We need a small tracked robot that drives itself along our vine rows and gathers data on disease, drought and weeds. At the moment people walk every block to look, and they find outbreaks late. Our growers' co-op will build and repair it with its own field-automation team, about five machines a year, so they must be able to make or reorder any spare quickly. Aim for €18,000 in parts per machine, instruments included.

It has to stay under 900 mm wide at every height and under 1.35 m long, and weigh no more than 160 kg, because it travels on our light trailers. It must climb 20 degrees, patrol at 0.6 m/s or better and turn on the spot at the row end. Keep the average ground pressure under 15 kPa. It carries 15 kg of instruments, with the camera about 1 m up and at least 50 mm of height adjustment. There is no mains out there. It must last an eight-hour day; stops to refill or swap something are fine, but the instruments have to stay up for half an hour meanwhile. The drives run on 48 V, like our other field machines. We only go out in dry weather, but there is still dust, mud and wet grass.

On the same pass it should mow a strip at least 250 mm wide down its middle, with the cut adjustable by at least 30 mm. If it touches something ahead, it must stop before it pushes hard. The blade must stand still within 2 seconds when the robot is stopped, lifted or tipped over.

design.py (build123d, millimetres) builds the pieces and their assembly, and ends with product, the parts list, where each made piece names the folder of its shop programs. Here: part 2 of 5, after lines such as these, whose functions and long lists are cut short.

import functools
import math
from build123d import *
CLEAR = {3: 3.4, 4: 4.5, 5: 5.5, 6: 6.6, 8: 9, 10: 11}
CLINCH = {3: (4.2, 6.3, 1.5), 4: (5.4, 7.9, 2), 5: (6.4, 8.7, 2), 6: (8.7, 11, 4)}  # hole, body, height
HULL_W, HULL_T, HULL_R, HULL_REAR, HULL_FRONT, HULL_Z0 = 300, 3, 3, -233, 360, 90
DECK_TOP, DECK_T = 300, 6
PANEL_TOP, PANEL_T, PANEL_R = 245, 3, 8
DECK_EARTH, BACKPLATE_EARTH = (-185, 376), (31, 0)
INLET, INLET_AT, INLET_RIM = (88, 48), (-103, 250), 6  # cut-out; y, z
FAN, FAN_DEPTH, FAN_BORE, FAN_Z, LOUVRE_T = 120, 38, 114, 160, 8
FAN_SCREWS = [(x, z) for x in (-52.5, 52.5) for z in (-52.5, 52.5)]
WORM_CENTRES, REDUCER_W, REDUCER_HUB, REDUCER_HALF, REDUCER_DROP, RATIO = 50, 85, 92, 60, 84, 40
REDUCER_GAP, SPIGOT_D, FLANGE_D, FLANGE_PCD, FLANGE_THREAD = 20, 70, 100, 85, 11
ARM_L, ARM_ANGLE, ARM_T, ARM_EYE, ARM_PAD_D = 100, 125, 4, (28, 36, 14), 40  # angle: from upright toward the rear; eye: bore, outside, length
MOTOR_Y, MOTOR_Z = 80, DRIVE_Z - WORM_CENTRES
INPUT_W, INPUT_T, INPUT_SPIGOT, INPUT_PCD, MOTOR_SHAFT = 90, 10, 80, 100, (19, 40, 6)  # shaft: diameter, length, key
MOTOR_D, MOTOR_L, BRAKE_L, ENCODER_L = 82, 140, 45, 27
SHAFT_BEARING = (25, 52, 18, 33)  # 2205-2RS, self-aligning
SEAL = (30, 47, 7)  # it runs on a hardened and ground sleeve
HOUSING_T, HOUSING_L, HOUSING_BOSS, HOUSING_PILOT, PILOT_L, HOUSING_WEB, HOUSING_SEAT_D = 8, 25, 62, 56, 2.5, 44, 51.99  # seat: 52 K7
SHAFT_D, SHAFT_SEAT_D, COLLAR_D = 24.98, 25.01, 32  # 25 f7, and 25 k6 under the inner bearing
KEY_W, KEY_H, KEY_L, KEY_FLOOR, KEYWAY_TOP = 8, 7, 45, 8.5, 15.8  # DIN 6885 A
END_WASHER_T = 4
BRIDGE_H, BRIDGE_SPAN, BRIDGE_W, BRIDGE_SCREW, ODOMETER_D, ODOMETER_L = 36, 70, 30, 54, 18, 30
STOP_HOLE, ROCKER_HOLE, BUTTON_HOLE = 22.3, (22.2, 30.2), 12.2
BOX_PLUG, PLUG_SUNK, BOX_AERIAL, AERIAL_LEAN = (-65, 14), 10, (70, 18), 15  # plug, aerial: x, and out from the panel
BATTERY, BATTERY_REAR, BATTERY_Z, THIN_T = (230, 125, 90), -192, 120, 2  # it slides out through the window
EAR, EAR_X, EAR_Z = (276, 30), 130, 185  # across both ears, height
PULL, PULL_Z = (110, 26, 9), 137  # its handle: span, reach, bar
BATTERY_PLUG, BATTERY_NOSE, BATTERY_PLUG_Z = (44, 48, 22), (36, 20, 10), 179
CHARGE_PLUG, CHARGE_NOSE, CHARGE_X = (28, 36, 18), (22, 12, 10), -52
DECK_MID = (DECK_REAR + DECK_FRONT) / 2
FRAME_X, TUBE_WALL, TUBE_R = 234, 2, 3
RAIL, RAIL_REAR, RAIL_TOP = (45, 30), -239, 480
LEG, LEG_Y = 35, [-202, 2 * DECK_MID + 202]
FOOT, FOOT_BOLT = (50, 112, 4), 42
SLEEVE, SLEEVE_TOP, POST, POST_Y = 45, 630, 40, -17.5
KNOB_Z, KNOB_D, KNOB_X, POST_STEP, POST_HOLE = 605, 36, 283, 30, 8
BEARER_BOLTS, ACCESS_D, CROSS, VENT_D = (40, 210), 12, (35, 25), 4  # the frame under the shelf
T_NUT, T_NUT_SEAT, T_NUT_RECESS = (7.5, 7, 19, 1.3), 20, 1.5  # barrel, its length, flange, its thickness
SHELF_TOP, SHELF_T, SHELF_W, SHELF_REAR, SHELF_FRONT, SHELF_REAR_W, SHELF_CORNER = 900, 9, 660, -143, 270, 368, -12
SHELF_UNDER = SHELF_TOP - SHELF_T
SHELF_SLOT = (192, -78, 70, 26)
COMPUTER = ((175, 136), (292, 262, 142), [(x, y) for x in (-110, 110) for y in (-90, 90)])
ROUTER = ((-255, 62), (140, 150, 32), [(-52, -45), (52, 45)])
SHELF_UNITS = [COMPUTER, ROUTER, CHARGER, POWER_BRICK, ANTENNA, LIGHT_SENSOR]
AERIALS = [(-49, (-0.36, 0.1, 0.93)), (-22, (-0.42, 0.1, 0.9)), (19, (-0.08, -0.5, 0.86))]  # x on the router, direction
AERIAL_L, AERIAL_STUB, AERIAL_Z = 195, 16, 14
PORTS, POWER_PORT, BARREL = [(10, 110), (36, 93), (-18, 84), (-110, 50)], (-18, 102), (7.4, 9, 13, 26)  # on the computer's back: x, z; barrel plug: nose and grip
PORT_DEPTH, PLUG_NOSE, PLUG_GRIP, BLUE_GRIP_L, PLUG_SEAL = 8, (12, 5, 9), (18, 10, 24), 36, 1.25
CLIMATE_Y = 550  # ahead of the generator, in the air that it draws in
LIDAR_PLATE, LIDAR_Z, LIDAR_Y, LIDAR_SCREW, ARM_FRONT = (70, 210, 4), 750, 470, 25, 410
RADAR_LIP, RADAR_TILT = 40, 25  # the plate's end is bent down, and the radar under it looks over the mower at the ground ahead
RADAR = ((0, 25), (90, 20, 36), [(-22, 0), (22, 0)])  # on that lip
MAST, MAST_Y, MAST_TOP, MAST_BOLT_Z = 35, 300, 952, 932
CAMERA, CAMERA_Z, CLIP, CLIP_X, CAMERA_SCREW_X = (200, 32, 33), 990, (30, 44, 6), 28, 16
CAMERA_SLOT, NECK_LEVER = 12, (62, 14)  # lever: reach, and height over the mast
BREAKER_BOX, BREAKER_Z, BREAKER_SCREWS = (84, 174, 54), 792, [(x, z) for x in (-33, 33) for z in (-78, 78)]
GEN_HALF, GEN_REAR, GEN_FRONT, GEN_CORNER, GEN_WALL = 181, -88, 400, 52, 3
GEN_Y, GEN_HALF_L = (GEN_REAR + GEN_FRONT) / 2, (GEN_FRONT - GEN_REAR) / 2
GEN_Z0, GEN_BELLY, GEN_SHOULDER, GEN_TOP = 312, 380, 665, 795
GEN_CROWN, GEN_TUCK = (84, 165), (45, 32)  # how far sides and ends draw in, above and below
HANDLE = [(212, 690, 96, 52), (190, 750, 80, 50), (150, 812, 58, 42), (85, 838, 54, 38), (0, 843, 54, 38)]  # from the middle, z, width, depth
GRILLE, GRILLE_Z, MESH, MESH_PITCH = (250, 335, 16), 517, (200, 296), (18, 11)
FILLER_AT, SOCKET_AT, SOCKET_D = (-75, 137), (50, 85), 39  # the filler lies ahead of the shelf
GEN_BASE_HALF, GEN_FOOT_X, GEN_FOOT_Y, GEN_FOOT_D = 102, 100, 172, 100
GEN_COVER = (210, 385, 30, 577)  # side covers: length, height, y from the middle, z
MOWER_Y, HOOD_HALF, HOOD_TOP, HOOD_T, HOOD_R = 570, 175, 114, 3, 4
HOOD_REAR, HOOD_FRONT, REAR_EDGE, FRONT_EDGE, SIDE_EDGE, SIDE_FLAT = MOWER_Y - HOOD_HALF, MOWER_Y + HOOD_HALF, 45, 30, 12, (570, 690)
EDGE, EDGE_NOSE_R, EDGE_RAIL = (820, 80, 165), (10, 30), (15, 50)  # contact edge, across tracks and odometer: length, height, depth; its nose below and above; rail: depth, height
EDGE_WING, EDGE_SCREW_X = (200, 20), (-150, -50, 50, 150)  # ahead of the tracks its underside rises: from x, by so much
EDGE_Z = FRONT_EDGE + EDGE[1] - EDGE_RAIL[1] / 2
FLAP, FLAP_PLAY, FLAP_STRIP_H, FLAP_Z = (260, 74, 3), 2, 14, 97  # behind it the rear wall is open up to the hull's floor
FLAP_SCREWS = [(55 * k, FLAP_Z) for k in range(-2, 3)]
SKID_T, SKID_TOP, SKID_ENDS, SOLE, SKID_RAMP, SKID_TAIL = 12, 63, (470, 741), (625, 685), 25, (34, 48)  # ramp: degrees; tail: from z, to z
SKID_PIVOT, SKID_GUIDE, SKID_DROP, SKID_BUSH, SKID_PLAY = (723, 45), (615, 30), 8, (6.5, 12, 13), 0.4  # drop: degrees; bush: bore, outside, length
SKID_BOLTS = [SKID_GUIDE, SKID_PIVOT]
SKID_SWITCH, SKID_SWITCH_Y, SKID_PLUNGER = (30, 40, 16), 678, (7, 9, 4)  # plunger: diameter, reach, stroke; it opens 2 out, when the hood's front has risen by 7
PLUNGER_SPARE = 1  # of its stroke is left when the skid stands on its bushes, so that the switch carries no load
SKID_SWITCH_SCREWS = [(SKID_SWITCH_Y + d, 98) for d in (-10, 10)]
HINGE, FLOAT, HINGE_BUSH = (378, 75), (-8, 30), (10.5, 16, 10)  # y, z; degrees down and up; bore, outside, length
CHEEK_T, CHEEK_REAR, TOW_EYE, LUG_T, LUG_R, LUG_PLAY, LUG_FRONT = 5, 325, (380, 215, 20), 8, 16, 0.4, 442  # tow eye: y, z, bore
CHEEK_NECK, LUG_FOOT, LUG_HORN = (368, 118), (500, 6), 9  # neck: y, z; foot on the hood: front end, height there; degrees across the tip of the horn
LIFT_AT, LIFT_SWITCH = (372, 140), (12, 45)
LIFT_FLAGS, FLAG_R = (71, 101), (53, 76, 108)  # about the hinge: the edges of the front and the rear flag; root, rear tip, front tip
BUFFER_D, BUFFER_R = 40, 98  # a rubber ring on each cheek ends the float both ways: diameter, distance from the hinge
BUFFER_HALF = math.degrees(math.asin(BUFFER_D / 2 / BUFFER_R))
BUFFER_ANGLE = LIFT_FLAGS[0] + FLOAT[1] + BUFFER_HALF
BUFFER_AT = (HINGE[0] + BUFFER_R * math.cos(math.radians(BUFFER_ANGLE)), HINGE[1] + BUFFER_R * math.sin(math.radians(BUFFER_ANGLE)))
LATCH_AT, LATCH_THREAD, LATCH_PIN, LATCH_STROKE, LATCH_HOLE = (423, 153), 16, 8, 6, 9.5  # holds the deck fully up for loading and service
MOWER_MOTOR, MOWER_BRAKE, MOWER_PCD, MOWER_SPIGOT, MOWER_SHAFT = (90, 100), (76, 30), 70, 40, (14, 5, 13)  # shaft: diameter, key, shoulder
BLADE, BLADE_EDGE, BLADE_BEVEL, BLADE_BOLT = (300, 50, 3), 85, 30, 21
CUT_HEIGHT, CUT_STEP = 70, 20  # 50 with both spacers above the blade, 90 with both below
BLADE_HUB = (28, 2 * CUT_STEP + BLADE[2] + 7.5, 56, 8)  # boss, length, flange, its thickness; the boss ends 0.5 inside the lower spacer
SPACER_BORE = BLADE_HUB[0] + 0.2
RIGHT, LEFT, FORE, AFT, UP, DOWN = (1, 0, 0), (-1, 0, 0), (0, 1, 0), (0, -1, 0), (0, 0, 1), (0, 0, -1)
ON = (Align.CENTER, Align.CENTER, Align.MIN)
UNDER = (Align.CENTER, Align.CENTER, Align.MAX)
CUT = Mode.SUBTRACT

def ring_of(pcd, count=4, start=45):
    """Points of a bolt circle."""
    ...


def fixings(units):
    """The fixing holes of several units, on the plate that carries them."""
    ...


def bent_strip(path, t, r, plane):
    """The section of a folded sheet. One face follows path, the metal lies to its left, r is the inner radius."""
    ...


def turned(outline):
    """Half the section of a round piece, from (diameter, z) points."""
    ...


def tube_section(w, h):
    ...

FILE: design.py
def make_bearing_housing():
    """Flange housing for a 2205, with a seat for a 30 x 47 x 7 seal behind it"""
    seat, shoulder, seal = HOUSING_SEAT_D, HOUSING_L - SHAFT_BEARING[2], SEAL[2] - PILOT_L
    outline = [(SEAL[1] + 1, -PILOT_L), (HOUSING_PILOT - 1, -PILOT_L), (HOUSING_PILOT, 0.5 - PILOT_L), (HOUSING_PILOT, 0), (FLANGE_D, 0), (FLANGE_D, HOUSING_T), (HOUSING_BOSS, HOUSING_T),
               (HOUSING_BOSS, HOUSING_L - 0.5), (HOUSING_BOSS - 1, HOUSING_L), (seat + 1, HOUSING_L), (seat, HOUSING_L - 0.5), (seat, shoulder), (HOUSING_WEB, shoulder), (HOUSING_WEB, seal), (SEAL[1], seal), (SEAL[1], 0.5 - PILOT_L)]
    with BuildPart() as housing:
        revolve(turned(outline), Axis.Z)
        with Locations(*ring_of(FLANGE_PCD)):
            Cylinder(CLEAR[8] / 2, HOUSING_T, align=ON, mode=CUT)
    return housing.part


def make_end_washer():
    """Clamps a bearing and the sprocket's or the reducer's hub against the shaft's collar"""
    with BuildPart() as washer:
        Cylinder(COLLAR_D / 2, END_WASHER_T, align=ON)
        Cylinder(CLEAR[10] / 2, END_WASHER_T, align=ON, mode=CUT)
    return washer.part


def make_odometer_bridge():
    """Holds the odometer over the end of the left drive shaft."""
    leg, top, toe = BRIDGE_SPAN / 2, BRIDGE_H - THIN_T, BRIDGE_SCREW + 9
    with BuildPart() as bridge:
        extrude(bent_strip([(-toe, 0), (-leg, 0), (-leg, top), (leg, top), (leg, 0), (toe, 0)], THIN_T, THIN_T, Plane.YZ), BRIDGE_W / 2, both=True)
        Cylinder(ODOMETER_D / 2 + 0.2, BRIDGE_H, align=ON, mode=CUT)
        with Locations((0, -BRIDGE_SCREW), (0, BRIDGE_SCREW)):
            Cylinder(CLEAR[4] / 2, THIN_T, align=ON, mode=CUT)
    return bridge.part


# ---------------------------------------------------------------- side frames and shelf

RAIL_L = 2 * (DECK_MID - RAIL_REAR)
LEG_L = RAIL_TOP - RAIL[1] - DECK_TOP - FOOT[2]
POST_L = SHELF_UNDER - POST - RAIL_TOP
POST_X = FRAME_X - (SLEEVE - 2 * TUBE_WALL - POST) / 2  # the knob presses the post against its sleeve
BEARER_Y0 = POST_Y - POST / 2
BEARER_L, CROSS_L, SENSOR_ARM_L, DROP_L = SHELF_FRONT - BEARER_Y0, 2 * POST_X - POST, ARM_FRONT - SHELF_FRONT, SHELF_UNDER - CROSS[1] - LIDAR_Z
POST_HOLES = [KNOB_Z - RAIL_TOP - k * POST_STEP for k in range(3)]


def make_frame_foot():
    with BuildPart() as foot:
        with BuildSketch():
            RectangleRounded(*FOOT[:2], 6)
            Circle(3, mode=CUT)  # vents the leg
            with Locations((0, -FOOT_BOLT), (0, FOOT_BOLT)):
                Circle(CLEAR[8] / 2, mode=CUT)
        extrude(amount=FOOT[2])
    return foot.part


def make_frame_leg():
    with BuildPart() as leg:
        extrude(tube_section(LEG, LEG), LEG_L)
    return leg.part


def make_frame_rail():
    """Its ends stay open."""
    with BuildPart() as rail:
        extrude(tube_section(*RAIL), RAIL_L)
    return rail.part


def make_post_sleeve():
    """Two walls are drilled, for the knob and the index pin."""
    with BuildPart() as sleeve:
        extrude(tube_section(SLEEVE, SLEEVE), SLEEVE_TOP - RAIL_TOP)
        with Locations(*[at(0, 0, KNOB_Z - RAIL_TOP, way) for way in (RIGHT, FORE)]):
            Cylinder(CLEAR[8] / 2, SLEEVE, align=ON, mode=CUT)
    return sleeve.part


def make_post():
    """Slides in its sleeve; the index pin drops into one of three holes in its front, and the knob clamps it."""
    with BuildPart() as post:
        extrude(tube_section(POST, POST), POST_L)
        with Locations(*[at(0, 0, z, FORE) for z in POST_HOLES]):
            Cylinder(POST_HOLE / 2, POST, align=ON, mode=CUT)
    return post.part


def make_shelf_bearer():
    """Caps a post and runs forward under the shelf. Its screws go in through the lower wall and clamp only the upper one"""
    with BuildPart() as bearer:
        extrude(tube_section(POST, POST), BEARER_L)
        with Locations(*[Plane.XZ * Pos(0, y - BEARER_Y0) for y in BEARER_BOLTS]):
            Cylinder(CLEAR[6] / 2, POST, align=ON, mode=CUT)
            Cylinder(ACCESS_D / 2, POST, align=UNDER, mode=CUT)
    return bearer.part


def make_cross_member():
    """Joins the two bearers and carries the sensor arm; one hole vents it"""
    with BuildPart() as member:
        extrude(tube_section(*CROSS), CROSS_L / 2, both=True)
        with Locations(Plane.XZ * Pos(0, CROSS_L / 4)):
            Cylinder(VENT_D / 2, CROSS[1], align=ON, mode=CUT)
    return member.part


def make_sensor_arm():
    """Carries the camera mast and the lidar's drop"""
    with BuildPart() as arm:
        extrude(tube_section(*CROSS), SENSOR_ARM_L)
    return arm.part


def make_sensor_drop():
    """Hangs the lidar below the shelf, and stands behind it, toward the generator"""
    with BuildPart() as drop:
        extrude(tube_section(*CROSS), DROP_L)
    return drop.part


def make_backplate():
    """Welded to the left post, behind the breaker box."""
    with BuildPart() as plate:
        with BuildSketch():
            RectangleRounded(*BREAKER_BOX[:2], 6)
            with Locations(*BREAKER_SCREWS):
                Circle(CLINCH[4][0] / 2, mode=CUT)
            with Locations(BACKPLATE_EARTH):
                Circle(5 / 2, mode=CUT)
        extrude(amount=THIN_T)
    return plate.part


SHELF_BOLTS = [(s * POST_X, y) for s in (-1, 1) for y in BEARER_BOLTS]


def make_shelf():
    """Top face at z = 0."""
    side = [(SHELF_REAR_W / 2, SHELF_REAR), (SHELF_W / 2, SHELF_CORNER), (SHELF_W / 2, SHELF_FRONT)]
    with BuildPart() as shelf:
        with BuildSketch() as plan:
            Polygon(*side, *[(-x, y) for x, y in side[::-1]], align=None)
            fillet(plan.vertices(), 6)
            with Locations((-SHELF_SLOT[0], SHELF_SLOT[1]), SHELF_SLOT[:2]):
                SlotOverall(*SHELF_SLOT[2:], mode=CUT)
        extrude(amount=-SHELF_T)
        with Locations(*fixings(SHELF_UNITS)):
            Hole(CLEAR[4] / 2)
        with Locations(*SHELF_BOLTS):
            CounterBoreHole(T_NUT[0] / 2, T_NUT_SEAT / 2, T_NUT_RECESS)  # for T-nuts
    return shelf.part


BRACKET_REAR = ARM_FRONT - CROSS[1] - 5
BRACKET_KNEE = BRACKET_REAR + LIDAR_PLATE[1]
UNDER_LIP = Pos(0, BRACKET_KNEE, -LIDAR_PLATE[2]) * Rot(-RADAR_TILT, 0, 0)


def make_sensor_bracket():
    """Welded under the drop, which it vents; it carries lidar, climate sensor and radar. Top face at z = 0"""
    w, _, t = LIDAR_PLATE
    tip = (UNDER_LIP * Pos(0, RADAR_LIP)).position
    with BuildPart() as bracket:
        extrude(bent_strip([(BRACKET_REAR, -t), (BRACKET_KNEE, -t), (tip.Y, tip.Z)], t, t, Plane.YZ), w / 2, both=True)
        ends = bracket.edges().filter_by(lambda edge: abs(edge.length - t) < 0.01).group_by(Axis.Y)
        fillet(ends[0] + ends[-1], 8)
        with Locations((0, LIDAR_Y - LIDAR_SCREW), (0, LIDAR_Y + LIDAR_SCREW), (0, ARM_FRONT - CROSS[1] / 2)):
            Hole(CLEAR[6] / 2, t)
        with Locations((0, CLIMATE_Y)):
            Hole(CLEAR[4] / 2, t)
        with Locations(*[UNDER_LIP * Pos(x, y) for x, y in fixings([RADAR])]):
            Cylinder(CLEAR[4] / 2, t, align=ON, mode=CUT)
    return bracket.part


def make_mast():
    with BuildPart() as mast:
        extrude(tube_section(MAST, MAST), MAST_TOP - SHELF_UNDER)
        with Locations(Plane.YZ * Pos(0, MAST_BOLT_Z - SHELF_UNDER)):
            Cylinder(CLEAR[6] / 2, MAST, mode=CUT)
    return mast.part


def make_camera_head():
    """A plug in the mast, a neck and a cradle for the stereo camera; z = 0 on the mast."""
    plug, seat, back = MAST - 2 * TUBE_WALL - 0.5, CAMERA_Z - MAST_TOP, -CAMERA[1] / 2
    width = 2 * CLIP_X + CLIP[0]
    with BuildPart() as head:
        Box(plug, plug, 32, align=UNDER)
        chamfer(head.edges().filter_by(Axis.Z), 2)
        chamfer(head.edges().group_by(Axis.Z)[0], 1)
        Cylinder(MAST / 2, 8, align=ON)
        with Locations((0, 0, seat / 2)):
            Sphere(15)
        reach, height = NECK_LEVER
        with Locations(at(0, 0, height, LEFT)):
            Cylinder(4, reach - 10, align=ON)
            with Locations((0, 0, reach)):
                Box(12, 9, 20, align=UNDER)
        fillet(head.edges().group_by(Axis.X)[0], 3)
        with Locations((0, -6, seat)):
            Box(width, CAMERA[1] + 12, 8, align=UNDER)
        with Locations((0, back - 6, seat)):
            Box(width, 12, CAMERA[2], align=ON)
        with Locations(Plane.YZ * Pos(0, MAST_BOLT_Z - MAST_TOP)):
            Cylinder(CLEAR[6] / 2, MAST, mode=CUT)
        with Locations((-CLIP_X, back - 6, seat + CAMERA[2]), (CLIP_X, back - 6, seat + CAMERA[2])):
            Hole(1.15, 14)
        with Locations(Plane.XZ * Pos(0, seat + CAMERA[2] / 2)):
            Cylinder(CAMERA_SLOT / 2, 2 * CAMERA[1], align=ON, mode=CUT)
            Box(CAMERA_SLOT, CAMERA[2], 2 * CAMERA[1], align=(Align.CENTER, Align.MIN, Align.MIN), mode=CUT)  # the camera's lead drops in from above
            with Locations((-CAMERA_SCREW_X, 0), (CAMERA_SCREW_X, 0)):
                Cylinder(CLEAR[3] / 2, 2 * CAMERA[1], align=ON, mode=CUT)
    return head.part


def make_camera_clip():
    """Hooks over the front edge of the camera, which two screws hold; the screw is at the origin."""
    w, length, t = CLIP
    with BuildPart() as clip:
        with Locations((0, length / 2 - 6 + 1.5)):
            Box(w, length + 3, t, align=ON)
        fillet(clip.edges().group_by(Axis.Z)[-1], 2)
        with Locations((0, length - 6 + 1.5)):
            Box(w, 3, 5, align=UNDER)
        Cylinder(CLEAR[3] / 2, t, align=ON, mode=CUT)
    return clip.part


# ---------------------------------------------------------------- mower


def make_mower_hood():
    """Top, front and rear of the blade's guard, in one fold-up. Its origin is the robot's"""
    path = [(HOOD_FRONT, FRONT_EDGE), (HOOD_FRONT, HOOD_TOP), (HOOD_REAR, HOOD_TOP), (HOOD_REAR, REAR_EDGE)]
    with BuildPart() as hood:
        extrude(bent_strip(path, HOOD_T, HOOD_R, Plane.YZ), HOOD_HALF, both=True)
        with BuildSketch(Plane.XZ.offset(-HOOD_REAR)):
            with Locations((0, HULL_Z0)):
                RectangleRounded(FLAP[0] + 2 * FLAP_PLAY, HULL_Z0, 6, align=(Align.CENTER, Align.MAX))
            with Locations(*FLAP_SCREWS):
                Circle(CLINCH[4][0] / 2)
        extrude(amount=-HOOD_T, mode=CUT)
        with Locations(*[at(x, HOOD_FRONT, EDGE_Z, FORE) for x in EDGE_SCREW_X]):
            Hole(CLEAR[6] / 2, HOOD_T)
        with Locations((0, MOWER_Y, HOOD_TOP)):
            Hole(MOWER_SPIGOT / 2 + 0.15, HOOD_T)
            with Locations(*ring_of(MOWER_PCD)):
                Hole(CLEAR[6] / 2, HOOD_T)
    return hood.part


def flap_outline(height):
    """What the flap and its strip share: x across, y up."""
    with BuildSketch() as outline:
        with Locations((0, FLAP_Z + FLAP_STRIP_H / 2)):
            RectangleRounded(FLAP[0], height, 3, align=(Align.CENTER, Align.MAX))
        with Locations(*FLAP_SCREWS):
            Circle(CLEAR[4] / 2, mode=CUT)
    return outline.sketch


def make_mower_flap():
    """Shuts the rear of the hood against what the blade throws, and swings back over a stone; the blade is braked before the robot reverses"""
    with BuildPart() as flap:
        extrude(flap_outline(FLAP[1]), FLAP[2])
    return flap.part


def make_flap_strip():
    """Clamps the flap to the hood"""
    with BuildPart() as strip:
        extrude(flap_outline(FLAP_STRIP_H), THIN_T)
    return strip.part


def make_mower_side():
    """Closes one end of the hood, welded all along; x forward, y up"""
    with BuildPart() as side:
        with BuildSketch() as plate:
            Polygon((HOOD_REAR, REAR_EDGE), *[(y, SIDE_EDGE) for y in SIDE_FLAT], (HOOD_FRONT, FRONT_EDGE), (HOOD_FRONT, HOOD_TOP), (HOOD_REAR, HOOD_TOP), align=None)
            fillet(plate.vertices(), HOOD_R)
            with Locations(*SKID_BOLTS):
                Circle(CLEAR[6] / 2, mode=CUT)
            with Locations(*SKID_SWITCH_SCREWS):
                Circle(CLINCH[4][0] / 2, mode=CUT)
        extrude(amount=HOOD_T)
    return side.part


def swung(angle, y, z, about=HINGE):
    """Where a point of the mower lies when it has swung up by angle."""
    return tuple((Vector(y, z) - Vector(about)).rotate(Axis.Z, angle) + Vector(about))[:2]


def make_skid():
    """A trailing shoe that sets the height of the hood and shuts its side. Off the ground it drops to the end of its slot, and frees its switch; x forward, y up"""
    (rear, front), (heel, toe), bore = SKID_ENDS, SOLE, SKID_BUSH[1] + SKID_PLAY
    low, high = Vector(SKID_GUIDE), Vector(swung(-SKID_DROP, *SKID_GUIDE, SKID_PIVOT))
    with BuildPart() as skid:
        with BuildSketch() as shoe:
            Polygon((rear, SKID_TAIL[0]), (heel, 0), (toe, 0), (front, (front - toe) * math.tan(math.radians(SKID_RAMP))), (front, SKID_TOP), (SIDE_FLAT[0], SKID_TOP), (rear, SKID_TAIL[1]), align=None)
            fillet(shoe.vertices().group_by(Axis.Y)[0], 60)
            fillet([v for v in shoe.vertices() if v.Y > SIDE_EDGE], 5)
            with Locations(SKID_PIVOT):
                Circle(bore / 2, mode=CUT)
            with Locations((low + high) / 2):
                SlotOverall((high - low).length + SKID_BUSH[1], bore, rotation=Vector(1, 0).get_angle(high - low), mode=CUT)
        extrude(amount=SKID_T)
    return skid.part


def make_mower_mount():
    """A cheek, welded on the hull's side: hinge, buffer, latch hole and tow eye. Its neck stays clear of the hood and its seams when a buffer gives; x forward, y up"""
    boss = [swung(angle, HINGE[0] + LUG_R - 2, HINGE[1]) for angle in (220, 60)]
    y, z, bore = TOW_EYE
    with BuildPart() as cheek:
        with BuildSketch():
            Polygon((CHEEK_REAR, HULL_Z0 + 8), *boss, CHEEK_NECK, (y + bore - 4, LIFT_AT[1] + 10), (y + bore, z), (y, z + bore), (CHEEK_REAR, z), align=None)
            with Locations(HINGE):
                Circle(LUG_R - 1)
                Circle(HINGE_BUSH[0] / 2, mode=CUT)
            with Locations((y, z)):
                Circle(bore + 0.5)
                Circle(bore / 2, mode=CUT)
            with Locations(LIFT_AT):
                Circle(LIFT_SWITCH[0] / 2, mode=CUT)
            with Locations(swung(FLOAT[1], *LATCH_AT)):
                Circle(LATCH_HOLE / 2, mode=CUT)
            with Locations(BUFFER_AT):
                Circle(CLEAR[10] / 2, mode=CUT)
        extrude(amount=CHEEK_T)
    return cheek.part


def make_mower_lug():
    """Welded from both sides on the hood's top and rear wall; the seams leave 20 free beside the hinge. The buffer meets its horn at the lower end of the float, and its front flag at the upper.
    One of its two flags covers the lift switch at each end of the float, where the robot carries the deck; x forward, y up"""
    (y, z), (parked, hanging), (root, rear, front) = HINGE, LIFT_FLAGS, FLAG_R
    horn = BUFFER_ANGLE + BUFFER_HALF - FLOAT[0]
    flags = [swung(angle, y + r, z) for r, angle in ((front, parked), (root, parked), (root, hanging), (rear, hanging), (rear, horn), (front, horn), (front, horn + LUG_HORN))]
    with BuildPart() as lug:
        with BuildSketch() as plate:
            Polygon((y - LUG_R, z - LUG_R), (HOOD_REAR, REAR_EDGE), (HOOD_REAR, HOOD_TOP), *[(LUG_FOOT[0], HOOD_TOP + h) for h in (0, LUG_FOOT[1])], (LUG_FRONT, LATCH_AT[1] + 14), *flags, align=None)
            fillet(plate.vertices().sort_by_distance((y - LUG_R, z - LUG_R))[0], LUG_R - 1)
            fillet([v for v in plate.vertices() if v.Y > HOOD_TOP + 1], 4)
            with Locations(HINGE):
                Circle((HINGE_BUSH[1] + LUG_PLAY) / 2, mode=CUT)
            with Locations(LATCH_AT):
                Circle(LATCH_THREAD / 2, mode=CUT)
        extrude(amount=LUG_T)
    return lug.part


def make_hinge_bush(sizes=HINGE_BUSH):
    """Clamped to a cheek; the lug swings on one, and the buffer sits on another"""
    bore, outside, length = sizes
    with BuildPart() as bush:
        revolve(turned([(bore, 0), (outside, 0), (outside, length - 0.5), (outside - 1, length), (bore, length)]), Axis.Z)
    return bush.part


def make_mower_buffer():
    """A ring of 70 Shore A, which catches the deck when the ground falls away under it"""
    with BuildPart() as buffer:
        with BuildSketch():
            Circle(BUFFER_D / 2)
            Circle(HINGE_BUSH[1] / 2, mode=CUT)
        extrude(amount=HINGE_BUSH[2])
    return buffer.part


def make_skid_bush():
    """Clamped to the hood's side; a skid swings on one, and stops on another"""
    return make_hinge_bush(SKID_BUSH)


def make_blade_hub():
    """Bore 14 H7 with a DIN 6885 keyway; flange at z = 0, and a boss that centres blade and spacers"""
    boss, length, flange, t = BLADE_HUB
    bore, key, _ = MOWER_SHAFT
    with BuildPart() as hub:
        revolve(turned([(bore + 1, 0), (flange, 0), (flange, t), (boss, t), (boss, length - 0.5), (boss - 1, length), (bore, length), (bore, 0.5)]), Axis.Z)
        Box(bore / 2 + 2.3, key, length, align=(Align.MIN, Align.CENTER, Align.MIN), mode=CUT)
        with Locations((-BLADE_BOLT, 0), (BLADE_BOLT, 0)):
            Cylinder(6 / 2, t, align=ON, mode=CUT)
    return hub.part


def make_blade_spacer():
    """Goes above or below the blade, and so sets the height of cut"""
    with BuildPart() as spacer:
        Cylinder(BLADE_HUB[2] / 2, CUT_STEP, align=ON)
        Cylinder(SPACER_BORE / 2, CUT_STEP, align=ON, mode=CUT)
        chamfer(spacer.edges().filter_by(GeomType.CIRCLE).group_by(Axis.Z)[0], 0.5)
        with Locations((-BLADE_BOLT, 0), (BLADE_BOLT, 0)):
            Cylinder(CLEAR[6] / 2, CUT_STEP, align=ON, mode=CUT)
    return spacer.part


def make_hub_washer():
    """Clamps spacers, blade and hub against the shaft's shoulder. The blade's two bolts keep it from turning, so that the lock washers bite"""
    with BuildPart() as washer:
        Cylinder(BLADE_HUB[2] / 2, END_WASHER_T, align=ON)
        with GridLocations(BLADE_BOLT, 0, 3, 1):
            Cylinder(CLEAR[6] / 2, END_WASHER_T, align=ON, mode=CUT)
    return washer.part


def make_blade():
    """Bar blade, bevelled on its two leading edges; it turns clockwise from above, which tightens its bolt"""
    length, w, t = BLADE
    run = t / math.tan(math.radians(BLADE_BEVEL))
    with BuildPart() as blade:
        with BuildSketch():
            Rectangle(length, w)
            Circle(BLADE_HUB[0] / 2 + 0.15, mode=CUT)
            with Locations((-BLADE_BOLT, 0), (BLADE_BOLT, 0)):
                Circle(CLEAR[6] / 2, mode=CUT)
        extrude(amount=t)
        for s in (-1, 1):
            with BuildSketch(Plane.YZ.offset(s * (length - BLADE_EDGE) / 2)):
                Polygon((-s * w / 2, 0), (-s * w / 2, t), (s * (run - w / 2), t), align=None)
            extrude(amount=BLADE_EDGE / 2, both=True, mode=CUT)
    return blade.part

# ---------------------------------------------------------------- bought: drives


def make_reducer_case():
    """Output along X through the origin, worm along Y below it, motor flange at the front."""
    worm_axis = Plane.XZ.offset(-MOTOR_Y) * Pos(0, -WORM_CENTRES)
    with BuildPart() as case:
        with BuildSketch(Plane.YZ):
            with Locations((0, (REDUCER_HALF - REDUCER_DROP) / 2)):
                RectangleRounded(2 * REDUCER_HALF, REDUCER_HALF + REDUCER_DROP, 12)
        extrude(amount=REDUCER_W / 2 - 6, both=True)
        Cylinder(FLANGE_D / 2, REDUCER_W, rotation=(0, 90, 0))
        Cylinder(SPIGOT_D / 2 - 0.02, REDUCER_W + 5, rotation=(0, 90, 0))
        with Locations((0, 0, REDUCER_HALF)):
            with GridLocations(12, 0, 5, 1):
                Box(6, 90, 5, align=UNDER, mode=CUT)
        with Locations(worm_axis):
            Box(INPUT_W, INPUT_W, INPUT_T, align=ON)
            Cylinder(32, MOTOR_Y - REDUCER_HALF + 2, align=ON)
            Cylinder(INPUT_SPIGOT / 2, 4, align=ON, mode=CUT)
            with Locations((0, 0, 5.9)):
                Cylinder(16.03, 40.1, align=ON, mode=CUT)
            Cylinder(13.03, 134, align=ON, mode=CUT)
            with Locations(*ring_of(INPUT_PCD)):
                Cylinder(6 / 2, INPUT_T, align=ON, mode=CUT)
        Cylinder(38, 26.2, rotation=(0, 90, 0), mode=CUT)
        Cylinder(20.03, REDUCER_HUB, rotation=(0, 90, 0), mode=CUT)
        for s in (-1, 1):
            with Locations(*[Plane.YZ.offset(s * (REDUCER_W - FLANGE_THREAD) / 2) * Pos(y, z) for y, z in ring_of(FLANGE_PCD)]):
                Cylinder(8 / 2, FLANGE_THREAD, mode=CUT)
    return case.part


def make_torque_arm():
    """z = 0 on the reducer's flange, the eye toward +x. It has holes for the left side and for the right."""
    bore, outside, length = ARM_EYE
    with BuildPart() as arm:
        with BuildSketch():
            Circle(FLANGE_D / 2 + 2)
            Polygon((0, -30), (ARM_L, -outside / 2 + 2), (ARM_L, outside / 2 - 2), (0, 30), align=None)
            Circle(SPIGOT_D / 2, mode=CUT)
            with Locations(*ring_of(FLANGE_PCD, 4, 45 - ARM_ANGLE), *ring_of(FLANGE_PCD, 4, 45 + ARM_ANGLE)):
                Circle(CLEAR[8] / 2, mode=CUT)
        extrude(amount=ARM_T)
        with Locations((ARM_L, 0)):
            Cylinder(outside / 2, length, align=ON)
            Cylinder(bore / 2, length, align=ON, mode=CUT)
    return arm.part


def make_torque_bush():
    """Rubber, bonded round a steel sleeve that the bolt clamps to the hull."""
    with BuildPart() as bush:
        Cylinder(ARM_EYE[0] / 2, ARM_EYE[2], align=ON)
        with Locations((0, 0, -1)):
            Cylinder(9, REDUCER_GAP + 1, align=ON)
            Cylinder(10.2 / 2, REDUCER_GAP + 1, align=ON, mode=CUT)
    return bush.part


def make_worm_wheel():
    """Hollow output 25 H8 with keyway."""
    with BuildPart() as wheel:
        Cylinder(36.5, 26)
        Cylinder(20, REDUCER_HUB)
        Cylinder(SHAFT_BEARING[0] / 2, REDUCER_HUB, mode=CUT)
        Box(KEYWAY_TOP, KEY_W, REDUCER_HUB, align=(Align.MIN, Align.CENTER, Align.CENTER), mode=CUT)
    return wheel.part


def make_worm():
    """z = 0 on the motor flange."""
    d, length, key = MOTOR_SHAFT
    with BuildPart() as worm:
        revolve(turned([(d, 6), (32, 6), (32, 45.9), (26, 45.9), (26, 133.9), (0, 133.9), (0, length + 2), (d, length + 2)]), Axis.Z)
        Box(d / 2 + 2.8, key, length + 2, align=(Align.MIN, Align.CENTER, Align.MIN), mode=CUT)
    return worm.part


def make_drive_motor():
    """Flange face at z = 0, cable outlet toward +y."""
    with BuildPart() as motor:
        Cylinder(MOTOR_D / 2, MOTOR_L, align=UNDER)
        with Locations((0, 0, -25)):
            with PolarLocations(MOTOR_D / 2, 16, 11.25):
                Box(5, 5, MOTOR_L - 40, align=UNDER, mode=CUT)
        Box(INPUT_W, INPUT_W, INPUT_T, align=UNDER)
        Cylinder(INPUT_SPIGOT / 2 - 0.02, 3, align=ON)
        with Locations((0, MOTOR_D / 2 + 3, 25 - MOTOR_L)):
            Box(26, 18, 26)
        with Locations(*ring_of(INPUT_PCD)):
            Cylinder(CLEAR[6] / 2, INPUT_T, align=UNDER, mode=CUT)
        Cylinder(10.03, 3 * MOTOR_L, mode=CUT)
        with Locations((0, 0, -20)):
            Cylinder(23, MOTOR_L - 40, align=UNDER, mode=CUT)
    return motor.part


def make_drive_rotor():
    """Shaft with its key, magnet drum, brake disc and encoder disc."""
    d, length, key = MOTOR_SHAFT
    with BuildPart() as rotor:
        Cylinder(d / 2 - 0.01, length, align=ON)
        Cylinder(10, MOTOR_L + BRAKE_L + 14, align=UNDER)
        with Locations((0, 0, -20.1)):
            Cylinder(22.5, MOTOR_L - 40.2, align=UNDER)
        with Locations((0, 0, -MOTOR_L - 12)):
            Cylinder(30, 6)
        with Locations((0, 0, -MOTOR_L - BRAKE_L - 10)):
            Cylinder(17, 1)
        with Locations((0, 0, 8)):
            Box(d / 2 + 2.5, key, length - 12, align=(Align.MIN, Align.CENTER, Align.MIN))
    return rotor.part


def make_motor_brake():
    with BuildPart() as brake:
        Cylinder(MOTOR_D / 2 - 2, BRAKE_L, align=UNDER)
        chamfer(brake.edges().group_by(Axis.Z)[0], 2)
        with Locations((0, MOTOR_D / 2, -BRAKE_L / 2)):
            Box(14, 12, 14)
        Cylinder(10.5, BRAKE_L, align=UNDER, mode=CUT)
        with Locations((0, 0, -12)):
            Cylinder(31, 6.6, mode=CUT)
    return brake.part


def make_motor_encoder():
    with BuildPart() as encoder:
        Cylinder(25, ENCODER_L, align=UNDER)
        fillet(encoder.edges().group_by(Axis.Z)[0], 4)
        with Locations((0, 27, -ENCODER_L / 2)):
            Box(12, 10, 12)
        Cylinder(20, 18, align=UNDER, mode=CUT)
    return encoder.part


def make_mower_motor():
    """Face at z = 0, shaft downward."""
    d, length = MOWER_MOTOR
    with BuildPart() as motor:
        Cylinder(d / 2, length, align=ON)
        fillet(motor.edges().group_by(Axis.Z)[-1], 6)
        with Locations((0, 0, 18)):
            with PolarLocations(d / 2, 18):
                Box(8, 6, length - 36, align=ON, mode=CUT)
        with Locations((0, -d / 2, length - 22)):
            Box(24, 20, 20)
        Cylinder(MOWER_SPIGOT / 2, 2.5, align=UNDER)
        Cylinder(8.53, 2 * length, mode=CUT)
        with Locations((0, 0, 20)):
            Cylinder(23, length - 40, align=ON, mode=CUT)
        with Locations(*ring_of(MOWER_PCD)):
            Cylinder(6 / 2, 14, align=ON, mode=CUT)
    return motor.part


def make_mower_brake():
    """Its springs close it whenever its coil is dead; z = 0 on the motor's back."""
    d, length = MOWER_BRAKE
    with BuildPart() as brake:
        Cylinder(d / 2, length, align=ON)
        fillet(brake.edges().group_by(Axis.Z)[-1], 4)
        with Locations((0, -d / 2, length / 2)):
            Box(14, 12, 14)
        Cylinder(9, 16, align=ON, mode=CUT)
        with Locations((0, 0, 10)):
            Cylinder(27, 6.6, mode=CUT)
    return brake.part


MOWER_SHAFT_L = MOWER_SHAFT[2] + BLADE_HUB[1] - 1


def make_mower_rotor():
    d, key, shoulder = MOWER_SHAFT
    length, end = MOWER_MOTOR[1], -MOWER_SHAFT_L
    outline = [(6, end), (d - 0.02, end), (d - 0.02, -shoulder), (17, -shoulder), (17, 20.1), (45, 20.1), (45, length - 20.1), (17, length - 20.1),
               (17, length + 7), (52, length + 7), (52, length + 13), (0, length + 13), (0, end + 20), (6, end + 20)]
    with BuildPart() as rotor:
        revolve(turned(outline), Axis.Z)
        with Locations((d / 2, 0, end + 18)):
            Box(4, key, 28, align=ON)
    return rotor.part


def make_odometer():
    """Magnetic angle sensor in an M18 barrel; z = 0 under its head."""
    with BuildPart() as odometer:
        Cylinder(14, 18, align=ON)
        fillet(odometer.edges().group_by(Axis.Z)[-1], 5)
        Cylinder(ODOMETER_D / 2, ODOMETER_L, align=UNDER)
    return odometer.part


def make_lift_switch():
    """Inductive switch in a threaded barrel; its face is at z = 0."""
    with BuildPart() as switch:
        Cylinder(LIFT_SWITCH[0] / 2, LIFT_SWITCH[1], align=UNDER)
        chamfer(switch.edges().group_by(Axis.Z)[0], 2)
    return switch.part


def make_contact_edge():
    """A deep body of skinned foam with a contact chain in its nose; the origin lies on the lower edge of the hood's front."""
    (length, h, depth), (flat, rise) = EDGE, EDGE_WING
    with BuildPart() as edge:
        with BuildSketch(Plane.YZ) as section:
            Rectangle(depth, h, align=(Align.MIN, Align.MIN))
            for k, radius in zip((0, -1), EDGE_NOSE_R):
                fillet(section.vertices().group_by(Axis.X)[-1].sort_by(Axis.Y)[k], radius)
            with Locations((0, h)):
                Rectangle(*EDGE_RAIL, align=(Align.MIN, Align.MAX), mode=CUT)
        extrude(amount=length / 2, both=True)
        with BuildSketch(Plane.XZ) as front:
            Polygon((-flat, 0), (flat, 0), (length / 2, rise), (length / 2, h), (-length / 2, h), (-length / 2, rise), align=None)
        extrude(amount=-depth, mode=Mode.INTERSECT)
        with BuildSketch():
            with Locations((0, depth)):
                RectangleRounded(length, 2 * depth, EDGE_NOSE_R[1], align=(Align.CENTER, Align.MAX))
        extrude(amount=h, mode=Mode.INTERSECT)
    return edge.part


def make_edge_rail():
    """The aluminium profile that carries the foam; z = 0 on the hood. Its hollows and slot nuts aren't drawn"""
    depth, h = EDGE_RAIL
    with BuildPart() as rail:
        Box(EDGE[0], h, depth, align=ON)
        with Locations(*[(x, 0) for x in EDGE_SCREW_X]):
            Cylinder(6 / 2, depth - 2, align=ON, mode=CUT)
    return rail.part


def make_skid_switch():
    """Sealed limit switch; the origin lies under its plunger, on the skid. Its spring of 12 N isn't drawn"""
    (w, h, t), (d, reach, stroke) = SKID_SWITCH, SKID_PLUNGER
    with BuildPart() as switch:
        with Locations((0, 0, reach)):
            Box(t, w, h, align=ON)
            fillet(switch.edges().filter_by(Axis.X), 2)
            Cylinder(d / 2 + 0.03, 4, align=ON, mode=CUT)
        with Locations((0, 0, reach + 4)):
            Cylinder(d / 2 + 1.6, stroke + 2, align=ON, mode=CUT)
        with Locations((0, 0, reach + h)):
            Cone(5, 3.5, 8, align=ON)
        with Locations(*[at(0, y - SKID_SWITCH_Y, z - SKID_TOP, RIGHT) for y, z in SKID_SWITCH_SCREWS]):
            Cylinder(CLEAR[4] / 2, t, mode=CUT)
    return switch.part


def make_skid_plunger():
    d, reach, stroke = SKID_PLUNGER
    collar = reach + 4 + stroke - PLUNGER_SPARE
    with BuildPart() as plunger:
        revolve(turned([(0, 0), (d, 0), (d, collar), (d + 3, collar), (d + 3, collar + 2), (0, collar + 2)]), Axis.Z)
        fillet(plunger.edges().group_by(Axis.Z)[0], 3)
    return plunger.part


def make_latch_body():
    """Body of an index plunger; z = 0 on the lug. Its spring isn't drawn"""
    with BuildPart() as body:
        with Locations((0, 0, -LUG_T)):
            Cylinder(LATCH_THREAD / 2, LUG_T + 20, align=ON)
        with BuildSketch():
            RegularPolygon(19 / 2, 6, major_radius=False)
        extrude(amount=6)
        Cylinder(LATCH_PIN / 2 + 0.03, 60, mode=CUT)
        with Locations((0, 0, 4)):
            Cylinder(6.1, LATCH_STROKE + 2, align=ON, mode=CUT)
    return body.part


def make_latch_pin():
    d, collar, knob = LATCH_PIN, 4 + LATCH_STROKE, 20 + LATCH_STROKE
    with BuildPart() as pin:
        revolve(turned([(0, -LUG_T), (d - 1, -LUG_T), (d, 0.5 - LUG_T), (d, collar), (12, collar), (12, collar + 2), (d, collar + 2), (d, knob), (16, knob), (16, knob + 7), (25, knob + 10), (25, knob + 15), (0, knob + 17)]), Axis.Z)
    return pin.part


def make_fan():
    """Frame, struts, hub and blades as one; its outlet face is at z = 0"""
    with BuildPart() as fan:
        with BuildSketch():
            RectangleRounded(FAN, FAN, 6)
            Circle(FAN_BORE / 2, mode=CUT)
            Circle(24)
        extrude(amount=FAN_DEPTH)
        with PolarLocations(FAN_BORE / 4 + 10, 4):
            Box(FAN_BORE / 2 - 18, 4, 4, align=ON)
        with PolarLocations(38, 7):
            with Locations((0, 0, 21)):
                Box(33, 30, 1.5, rotation=(50, 0, 0))
        with Locations(*FAN_SCREWS):
            Cylinder(4 / 2, 12, align=ON, mode=CUT)
    return fan.part


def louvres(w, h):
    """The slots of a cover that stands on z = 0; they fall outward, toward -y."""
    with BuildPart() as slots:
        with BuildSketch(Plane.YZ):
            with GridLocations(8, 0, int(h / 8), 1):
                Polygon((-0.5, 0), (5, 0), (2.5, LOUVRE_T), (-3, LOUVRE_T), align=None)
        extrude(amount=w / 2, both=True)
    return slots.part


def make_fan_outlet():
    """Louvred finger guard; y up."""
    with BuildPart() as outlet:
        with BuildSketch():
            RectangleRounded(FAN + 4, FAN + 4, 8)
            with Locations(*FAN_SCREWS):
                Circle(CLEAR[4] / 2, mode=CUT)
        extrude(amount=LOUVRE_T)
        add(louvres(FAN - 8, FAN - 24), mode=CUT)
    return outlet.part


def make_air_inlet():
    """Louvres that snap into the hull's wall; y up. The filter mat behind them isn't drawn"""
    w, h = INLET[0] - 0.2, INLET[1] - 0.2
    with BuildPart() as inlet:
        with BuildSketch():
            RectangleRounded(w + 2 * INLET_RIM, h + 2 * INLET_RIM, 5)
        extrude(amount=LOUVRE_T)
        with BuildSketch():
            RectangleRounded(w, h, 2)
        extrude(amount=-12)
        with BuildSketch(Plane.YZ):
            Polygon((-h / 2 - 0.6, -HULL_T), (-h / 2, -10), (h / 2, -10), (h / 2 + 0.6, -HULL_T), align=None)
        extrude(amount=8, both=True)
        Box(w - 3, h - 3, 12, align=UNDER, mode=CUT)
        add(louvres(w - 3, h - 3), mode=CUT)
    return inlet.part


# ---------------------------------------------------------------- bought: electrics
# These are cases of their class and rating with assumed fixing holes; tray and shelf are drilled to suit the makes that are bought


def casing(unit, corner=4, edge=1.5):
    """The plain case of a unit, standing on z = 0, with its M4 fixing holes."""
    _, (length, w, h), holes = unit
    with BuildPart() as case:
        with BuildSketch():
            RectangleRounded(length, w, corner)
        extrude(amount=h)
        fillet(case.edges().group_by(Axis.Z)[-1], edge)
        for hole in holes:
            with Locations(hole):
                Cylinder(4 / 2, 12, align=ON, mode=CUT)
    return case.part


def finned(unit, fins, terminals):
    """A unit with cooling fins on top and a terminal strip on its rear face"""
    length, w, h = unit[1]
    with BuildPart() as case:
        add(casing(unit))
        with Locations((0, 0, h)):
            with GridLocations((length - 8) / fins, 0, fins, 1):
                Box((length - 8) / fins - 3, w, h / 4, align=UNDER, mode=CUT)
        with Locations((0, -w / 2, h / 2)):
            with GridLocations((length - 20) / terminals, 0, terminals, 1):
                Box(11, 10, 11)
    return case.part


def studded(unit, studs):
    """A unit with M6 terminal studs on top"""
    with BuildPart() as case:
        add(casing(unit, 8, 3))
        with Locations(*[(x, y, unit[1][2]) for x, y in studs]):
            Cylinder(6, 4, align=ON)
            Cylinder(3, 13, align=ON)
    return case.part


def make_battery():
    """Cased pack with two ears, a handle, and sockets for discharge and charge; its rear face is at y = 0"""
    with BuildPart() as battery:
        Box(*BATTERY, align=(Align.CENTER, Align.MIN, Align.MIN))
        fillet(battery.edges().filter_by_position(Axis.Y, 1, BATTERY[1]), 4)
        with BuildSketch(Plane.XZ):
            with Locations((0, EAR_Z - BATTERY_Z)):
                RectangleRounded(*EAR, 4)
                with Locations((-EAR_X, 0), (EAR_X, 0)):
                    SlotOverall(8, CLEAR[5], rotation=90, mode=CUT)
        extrude(amount=-THIN_T)
        with Locations(Plane.XZ * Pos(0, BATTERY_PLUG_Z - BATTERY_Z)):
            Box(*BATTERY_NOSE, align=UNDER, mode=CUT)
            with Locations((CHARGE_X, 0)):
                Box(*CHARGE_NOSE, align=UNDER, mode=CUT)
        span, reach, bar = PULL
        with BuildSketch(Plane.XY.offset(PULL_Z - BATTERY_Z)):
            RectangleRounded(span + 2 * bar, 2 * (reach + bar), 2 * bar)
            RectangleRounded(span, 2 * reach, bar, mode=CUT)
            split(bisect_by=Plane.XZ)
        extrude(amount=bar / 2, both=True)
    return battery.part


def make_battery_plug(grip=BATTERY_PLUG, nose=BATTERY_NOSE):
    """Its leads leave upward"""
    with BuildPart() as plug:
        Box(*grip, align=ON)
        fillet(plug.edges().filter_by(Axis.Z), 3)
        Box(*nose, align=UNDER)
    return plug.part


def make_mains_plug():
    """CEE 7/7"""
    with BuildPart() as plug:
        revolve(turned([(0, 0), (SOCKET_D, 0), (SOCKET_D, 22), (18, 38), (14, 45), (0, 45)]), Axis.Z)
    return plug.part


def make_stop_button():
    """Mushroom head for a 22.3 hole; z = 0 on the panel."""
    with BuildPart() as button:
        revolve(turned([(0, -14), (22, -14), (22, 0), (31, 0), (31, 9), (26, 12), (26, 20), (41, 22), (42, 31), (0, 33)]), Axis.Z)
        fillet(button.edges().filter_by(GeomType.CIRCLE).sort_by(SortBy.RADIUS)[-1], 4)
    return button.part


def make_stop_contacts():
    """Screws on behind the panel"""
    with BuildPart() as block:
        Cylinder(15, 14, align=UNDER)
        with Locations((0, 0, -14)):
            Box(30, 36, 28, align=UNDER)
        Cylinder(11, 13, align=UNDER, mode=CUT)
    return block.part


def make_rocker_switch():
    w, h = ROCKER_HOLE[0] - 0.2, ROCKER_HOLE[1] - 0.2
    with BuildPart() as switch:
        Box(w + 6, h + 5, 2.5, align=ON)
        Box(w, h, 24, align=UNDER)
        with BuildSketch(Plane.YZ):
            Polygon((-12, 2), (12, 2), (12, 8), (0, 4.5), (-12, 3.5), align=None)
        extrude(amount=9, both=True)
        with BuildSketch(Plane.YZ):
            Polygon((-h / 2 - 0.6, -PANEL_T), (-h / 2, -9), (h / 2, -9), (h / 2 + 0.6, -PANEL_T), align=None)
        extrude(amount=4, both=True)
    return switch.part


def make_push_button():
    with BuildPart() as button:
        revolve(turned([(0, -22), (12, -22), (12, 0), (16, 0), (16, 1.5), (13, 3), (10, 3), (10, 5), (8, 6), (0, 6.3)]), Axis.Z)
    return button.part


def make_plug(grip=PLUG_GRIP[2], nose=PLUG_NOSE):
    """USB or network plug; its nose points to -z."""
    with BuildPart() as plug:
        Box(*nose, align=UNDER)
        Box(*PLUG_GRIP[:2], grip, align=ON)
        fillet(plug.edges().filter_by(Axis.Z).filter_by_position(Axis.Z, 1, grip), 3)
        with Locations((0, 0, grip)):
            Cone(4.8, 3, 14, align=ON)
    return plug.part


def make_power_plug():
    """7.4 x 5.0 barrel plug; its nose points to -z."""
    nose, depth, grip, length = BARREL
    with BuildPart() as plug:
        revolve(turned([(0, -depth), (nose, -depth), (nose, 0), (grip, 0), (grip, length), (grip - 5, length + 12), (0, length + 12)]), Axis.Z)
    return plug.part


def make_aerial(length, lean=0):
    """Rod aerial on a ball knuckle at the origin."""
    with BuildPart() as aerial:
        Sphere(6.5)
        with Locations(Rot(lean, 0, 0)):
            Cone(6.2, 4.5, length, align=ON)
        fillet(aerial.edges().filter_by(GeomType.CIRCLE).sort_by(Axis.Z)[-1], 3)
    return aerial.part


def make_remote_aerial():
    """Receiver of the remote control; z = 0 on the box."""
    with BuildPart() as aerial:
        Cylinder(3.1, 8, align=UNDER)
        Cylinder(5.5, 12, align=ON)
        with Locations((0, 0, 14)):
            Sphere(5.8)
            with Locations(Rot(AERIAL_LEAN, 0, 0)):
                Cone(5, 4, 108, align=ON)
    return aerial.part


def make_router():
    length, w, h = ROUTER[1]
    with BuildPart() as router:
        add(casing(ROUTER, 10, 5))
        with Locations((25, 10, h)):
            with GridLocations(0, 9, 1, 10):
                Box(60, 4, 1.5, align=UNDER, mode=CUT)
        with Locations(*[Plane.XZ.offset(w / 2) * Pos(x, AERIAL_Z) for x, _ in AERIALS]):
            Cylinder(4, AERIAL_STUB - 6.5, align=ON)
        with Locations(Plane.YZ.offset(-length / 2) * Pos(20, 24)):
            Cylinder(4, AERIAL_STUB - 6.5, align=UNDER)
        with Locations(*[Plane.YZ.offset(length / 2) * Pos(y, 14) for y in (-60, -42, 50)]):
            Box(12, 10, 3, align=UNDER, mode=CUT)
    return router.part


def make_computer():
    """A small tower case on its side: vented lid, ports and fan outlet in a recess at the back."""
    _, (length, w, h), holes = COMPUTER
    back = Plane.XZ.offset(w / 2)
    with BuildPart() as computer:
        with BuildSketch(Plane.XZ):
            with Locations((0, h / 2)):
                RectangleRounded(length, h, 24)
        extrude(amount=w / 2, both=True)
        chamfer(computer.edges().group_by(Axis.Y)[-1], 10)
        with BuildSketch(back):
            with Locations((0, h / 2)):
                RectangleRounded(length - 12, h - 12, 18)
            with Locations((-90, h / 2), (54, h / 2)):
                Rectangle(5, h, mode=CUT)
        extrude(amount=-PORT_DEPTH, mode=CUT)
        with BuildSketch(back.offset(-PORT_DEPTH)):
            with Locations((122, 87)):
                SlotOverall(66, 5, rotation=-51)  # a rib across the corner
            with Locations((115, 115), (105, 25)):
                Circle(10)
        extrude(amount=PORT_DEPTH - 3)
        with BuildSketch(back):
            with Locations((115, 115), (105, 25)):
                Circle(6)
            with Locations((54, 133), (-74, 130)):
                Circle(3.5)  # screws of the back plate
        extrude(amount=-PORT_DEPTH - 2, mode=CUT)
        with BuildSketch(back.offset(-PORT_DEPTH)):
            with Locations(*PORTS):
                Rectangle(*PLUG_NOSE[:2])
            with Locations(POWER_PORT):
                Circle(BARREL[0] / 2)
            with Locations((16, 42)):
                with GridLocations(13, 10, 5, 5):
                    Rectangle(9, 6)
            with Locations((-32, 22)):
                with GridLocations(13, 0, 2, 1):
                    Rectangle(9, 6)
            with Locations((-40, 52)):
                with GridLocations(16, 14, 3, 2):
                    Rectangle(12, 7)
            with Locations((-32, 120)):
                with GridLocations(13, 9, 3, 2):
                    Circle(3)  # jacks
            with Locations((-116, 100), (-116, 112), (-116, 88)):
                SlotOverall(36, 5)
        extrude(amount=-PLUG_NOSE[2] - 1, mode=CUT)
        with BuildSketch(Plane.XY.offset(h)):
            with Locations((0, -w / 2 + 28), (0, w / 2 - 92)):
                Rectangle(length - 50, 7)
        extrude(amount=-2.5, mode=CUT)
        with BuildSketch(Plane.XY.offset(h)):
            with Locations((8, -32)):
                with GridLocations(12, 0, 21, 1):
                    Rectangle(5, 160, rotation=25)
                Rectangle(176, 112, mode=Mode.INTERSECT)
                Circle(15, mode=CUT)
        extrude(amount=-4, mode=CUT)
        with Locations((-94, -32, h), (110, -32, h)):
            Box(18, 112, 1.5, align=ON)
        with Locations((8, -32, h)):
            Cylinder(12, 1.5, align=ON)  # the boss in the middle of the vent
        with Locations(*holes):
            Cylinder(4 / 2, 12, align=ON, mode=CUT)
    return computer.part


def make_stereo_camera():
    length, depth, h = CAMERA
    with BuildPart() as camera:
        with BuildSketch(Plane.XZ):
            with Locations((0, h / 2)):
                RectangleRounded(length, h, 12)
        extrude(amount=depth / 2, both=True)
        with Locations(*[Plane.XZ.offset(-depth / 2) * Pos(x, h / 2) for x in (-68, 68)]):
            Cylinder(11, 3, align=ON, mode=CUT)
        with Locations(*[Plane.XZ.offset(depth / 2) * Pos(s * CAMERA_SCREW_X, h / 2) for s in (-1, 1)]):
            Cylinder(3 / 2, 10, align=UNDER, mode=CUT)
    return camera.part


def make_lidar():
    with BuildPart() as lidar:
        revolve(turned([(0, 0), (103, 0), (103, 19), (99, 20), (99, 56), (103, 57), (103, 68), (95, 72), (0, 72)]), Axis.Z)
        with Locations((0, -LIDAR_SCREW), (0, LIDAR_SCREW)):
            Cylinder(6 / 2, 12, align=ON, mode=CUT)
    return lidar.part


def make_climate_sensor():
    """Temperature and humidity, in a stack of radiation shields; it hangs from z = 0"""
    with BuildPart() as sensor:
        Cylinder(14, 66, align=UNDER)
        with Locations(*[(0, 0, -12 - 11 * k) for k in range(5)]):
            Cone(30, 20, 7, align=UNDER)
        Cylinder(4 / 2, 12, align=UNDER, mode=CUT)
    return sensor.part


def make_breaker_box():
    """Back at z = 0, x across, y up."""
    w, h, depth = BREAKER_BOX
    with BuildPart() as box:
        with BuildSketch():
            RectangleRounded(w, h, 6)
        extrude(amount=depth)
        fillet(box.edges().group_by(Axis.Z)[-1], 2)
        with Locations((0, -4, depth)):
            Box(52, 64, 40, align=UNDER, mode=CUT)
        with Locations((0, 66, depth)):
            Cylinder(13, 2, align=ON)
            Box(16, 2, 2, align=ON, rotation=(0, 0, 45), mode=CUT)
        with Locations((0, -h / 2, depth / 2), (0, h / 2, depth / 2)):
            Cylinder(9, 8, rotation=(90, 0, 0))
        with Locations((w / 2, 43, 30), (w / 2, 58, 17), (w / 2, -22, 17)):
            Cylinder(7, 6, rotation=(0, 90, 0))  # its cable glands
        with Locations(*[(x, y, depth) for x, y in BREAKER_SCREWS]):
            CounterBoreHole(CLEAR[4] / 2, 4, 5)
    return box.part


def make_breaker_frame():
    """The rim of the window, with the hinge lugs and the catch of the flap."""
    with BuildPart() as frame:
        with BuildSketch():
            RectangleRounded(78, 90, 8)
            with Locations((-16, 50), (16, 50)):
                Rectangle(5, 22)
            with Locations((0, -47)):
                RectangleRounded(20, 12, 3)
            Rectangle(62, 74, mode=CUT)
        extrude(amount=12)
    return frame.part


def make_breaker():
    with BuildPart() as breaker:
        Box(52, 64, 36, align=ON)
        Box(36, 45, 43, align=ON)
        with Locations((-4, -4, 43)):
            Box(16, 14, 5, align=ON)
        with Locations((-4, 15, 43)):
            Cylinder(4, 2, align=ON)
    return breaker.part


def make_block(length, w, h):
    """A plain small unit, standing on z = 0."""
    with BuildPart() as block:
        Box(length, w, h, align=ON)
    return block.part


# ---------------------------------------------------------------- bought: the generator, origin on the ground under its middle


@functools.cache
def generator_skin(inset=0):
    """The case: a tucked belly, upright flanks and a crowned top."""
    def section(z, side, end):
        with BuildSketch(Plane.XY.offset(z)) as plan:
            RectangleRounded(2 * (GEN_HALF - inset - side), 2 * (GEN_HALF_L - inset - end), GEN_CORNER - inset)
        return plan.sketch

    turns = [math.radians(a) for a in range(0, 81, 10)]
    top = math.sin(turns[-1])
    with BuildPart() as skin:
        extrude(section(GEN_BELLY, 0, 0), GEN_SHOULDER - GEN_BELLY)
        for z0, rise, (side, end) in ((GEN_SHOULDER, GEN_TOP - inset - GEN_SHOULDER, GEN_CROWN), (GEN_BELLY, GEN_Z0 + inset - GEN_BELLY, GEN_TUCK)):
            loft([section(z0 + rise * math.sin(a) / top, side * (1 - math.cos(a)), end * (1 - math.cos(a))) for a in turns])
    return skin.part


def generator_handle():
    rows = [(-y, z, w, depth) for y, z, w, depth in HANDLE] + HANDLE[-2::-1]
    with BuildPart() as handle:
        for k, (y, z, w, depth) in enumerate(rows):
            before, after = rows[max(k - 1, 0)], rows[min(k + 1, len(rows) - 1)]
            with BuildSketch(Plane((0, y, z), RIGHT, (0, after[0] - before[0], after[1] - before[1]))):
                RectangleRounded(w, depth, 16)
        loft()
    return handle.part


def cover_window(play):
    with BuildSketch(Plane.YZ.offset(GEN_HALF / 2)) as window:
        with Locations(GEN_COVER[2:]):
            RectangleRounded(GEN_COVER[0] + play, GEN_COVER[1] + play, 35)
    return window.sketch


@functools.cache
def make_generator_right_shell():
    with BuildPart() as shell:
        add(generator_skin())
        add(generator_handle())
        add(generator_skin(GEN_WALL), mode=CUT)
        split(bisect_by=Plane.YZ.offset(0.4))
        with BuildSketch(Plane.XZ):
            with Locations((0, GRILLE_Z)):
                RectangleRounded(*GRILLE[:2], 30)
        extrude(amount=GEN_HALF_L + 1, both=True, mode=CUT)
        with Locations((0, 0, GEN_Z0 - 1)):
            Box(2 * GEN_BASE_HALF, 3 * GEN_HALF_L, GRILLE_Z - GEN_Z0, align=ON, mode=CUT)
        extrude(cover_window(0.6), GEN_HALF, mode=CUT)
    return shell.part


def make_generator_left_shell():
    with BuildPart() as shell:
        add(make_generator_right_shell())
        mirror(about=Plane.YZ, mode=Mode.REPLACE)
        with Locations((*FILLER_AT, GEN_TOP - 20)):
            Cylinder(22, 60, mode=CUT)  # for the filler neck
    return shell.part


@functools.cache
def make_generator_right_cover():
    with BuildPart() as cover:
        add(generator_skin(-5))
        add(generator_skin(GEN_WALL), mode=CUT)
        extrude(cover_window(0), GEN_HALF, mode=Mode.INTERSECT)
        with BuildSketch(Plane.YZ.offset(GEN_HALF + 1)):
            with Locations((GEN_COVER[2], GEN_COVER[3] - 90)):
                with GridLocations(0, 16, 1, 7):
                    SlotOverall(130, 7)
        extrude(amount=6, mode=CUT)
    return cover.part


def make_generator_left_cover():
    with BuildPart() as cover:
        add(make_generator_right_cover())
        mirror(about=Plane.YZ, mode=Mode.REPLACE)
    return cover.part


def make_generator_base():
    low = GRILLE_Z - GRILLE[1] / 2
    with BuildPart() as base:
        with Locations((0, 0, GEN_Z0)):
            Box(2 * GEN_BASE_HALF, 2 * GEN_HALF_L - 6, low - GEN_Z0, align=ON)
        fillet(base.edges().filter_by(Axis.X).group_by(Axis.Z)[0], 26)
        with Locations((0, 0, GEN_Z0 + 18)):
            Box(2 * GEN_BASE_HALF - 8, 2 * GEN_HALF_L - 40, 40, align=ON, mode=CUT)
    return base.part
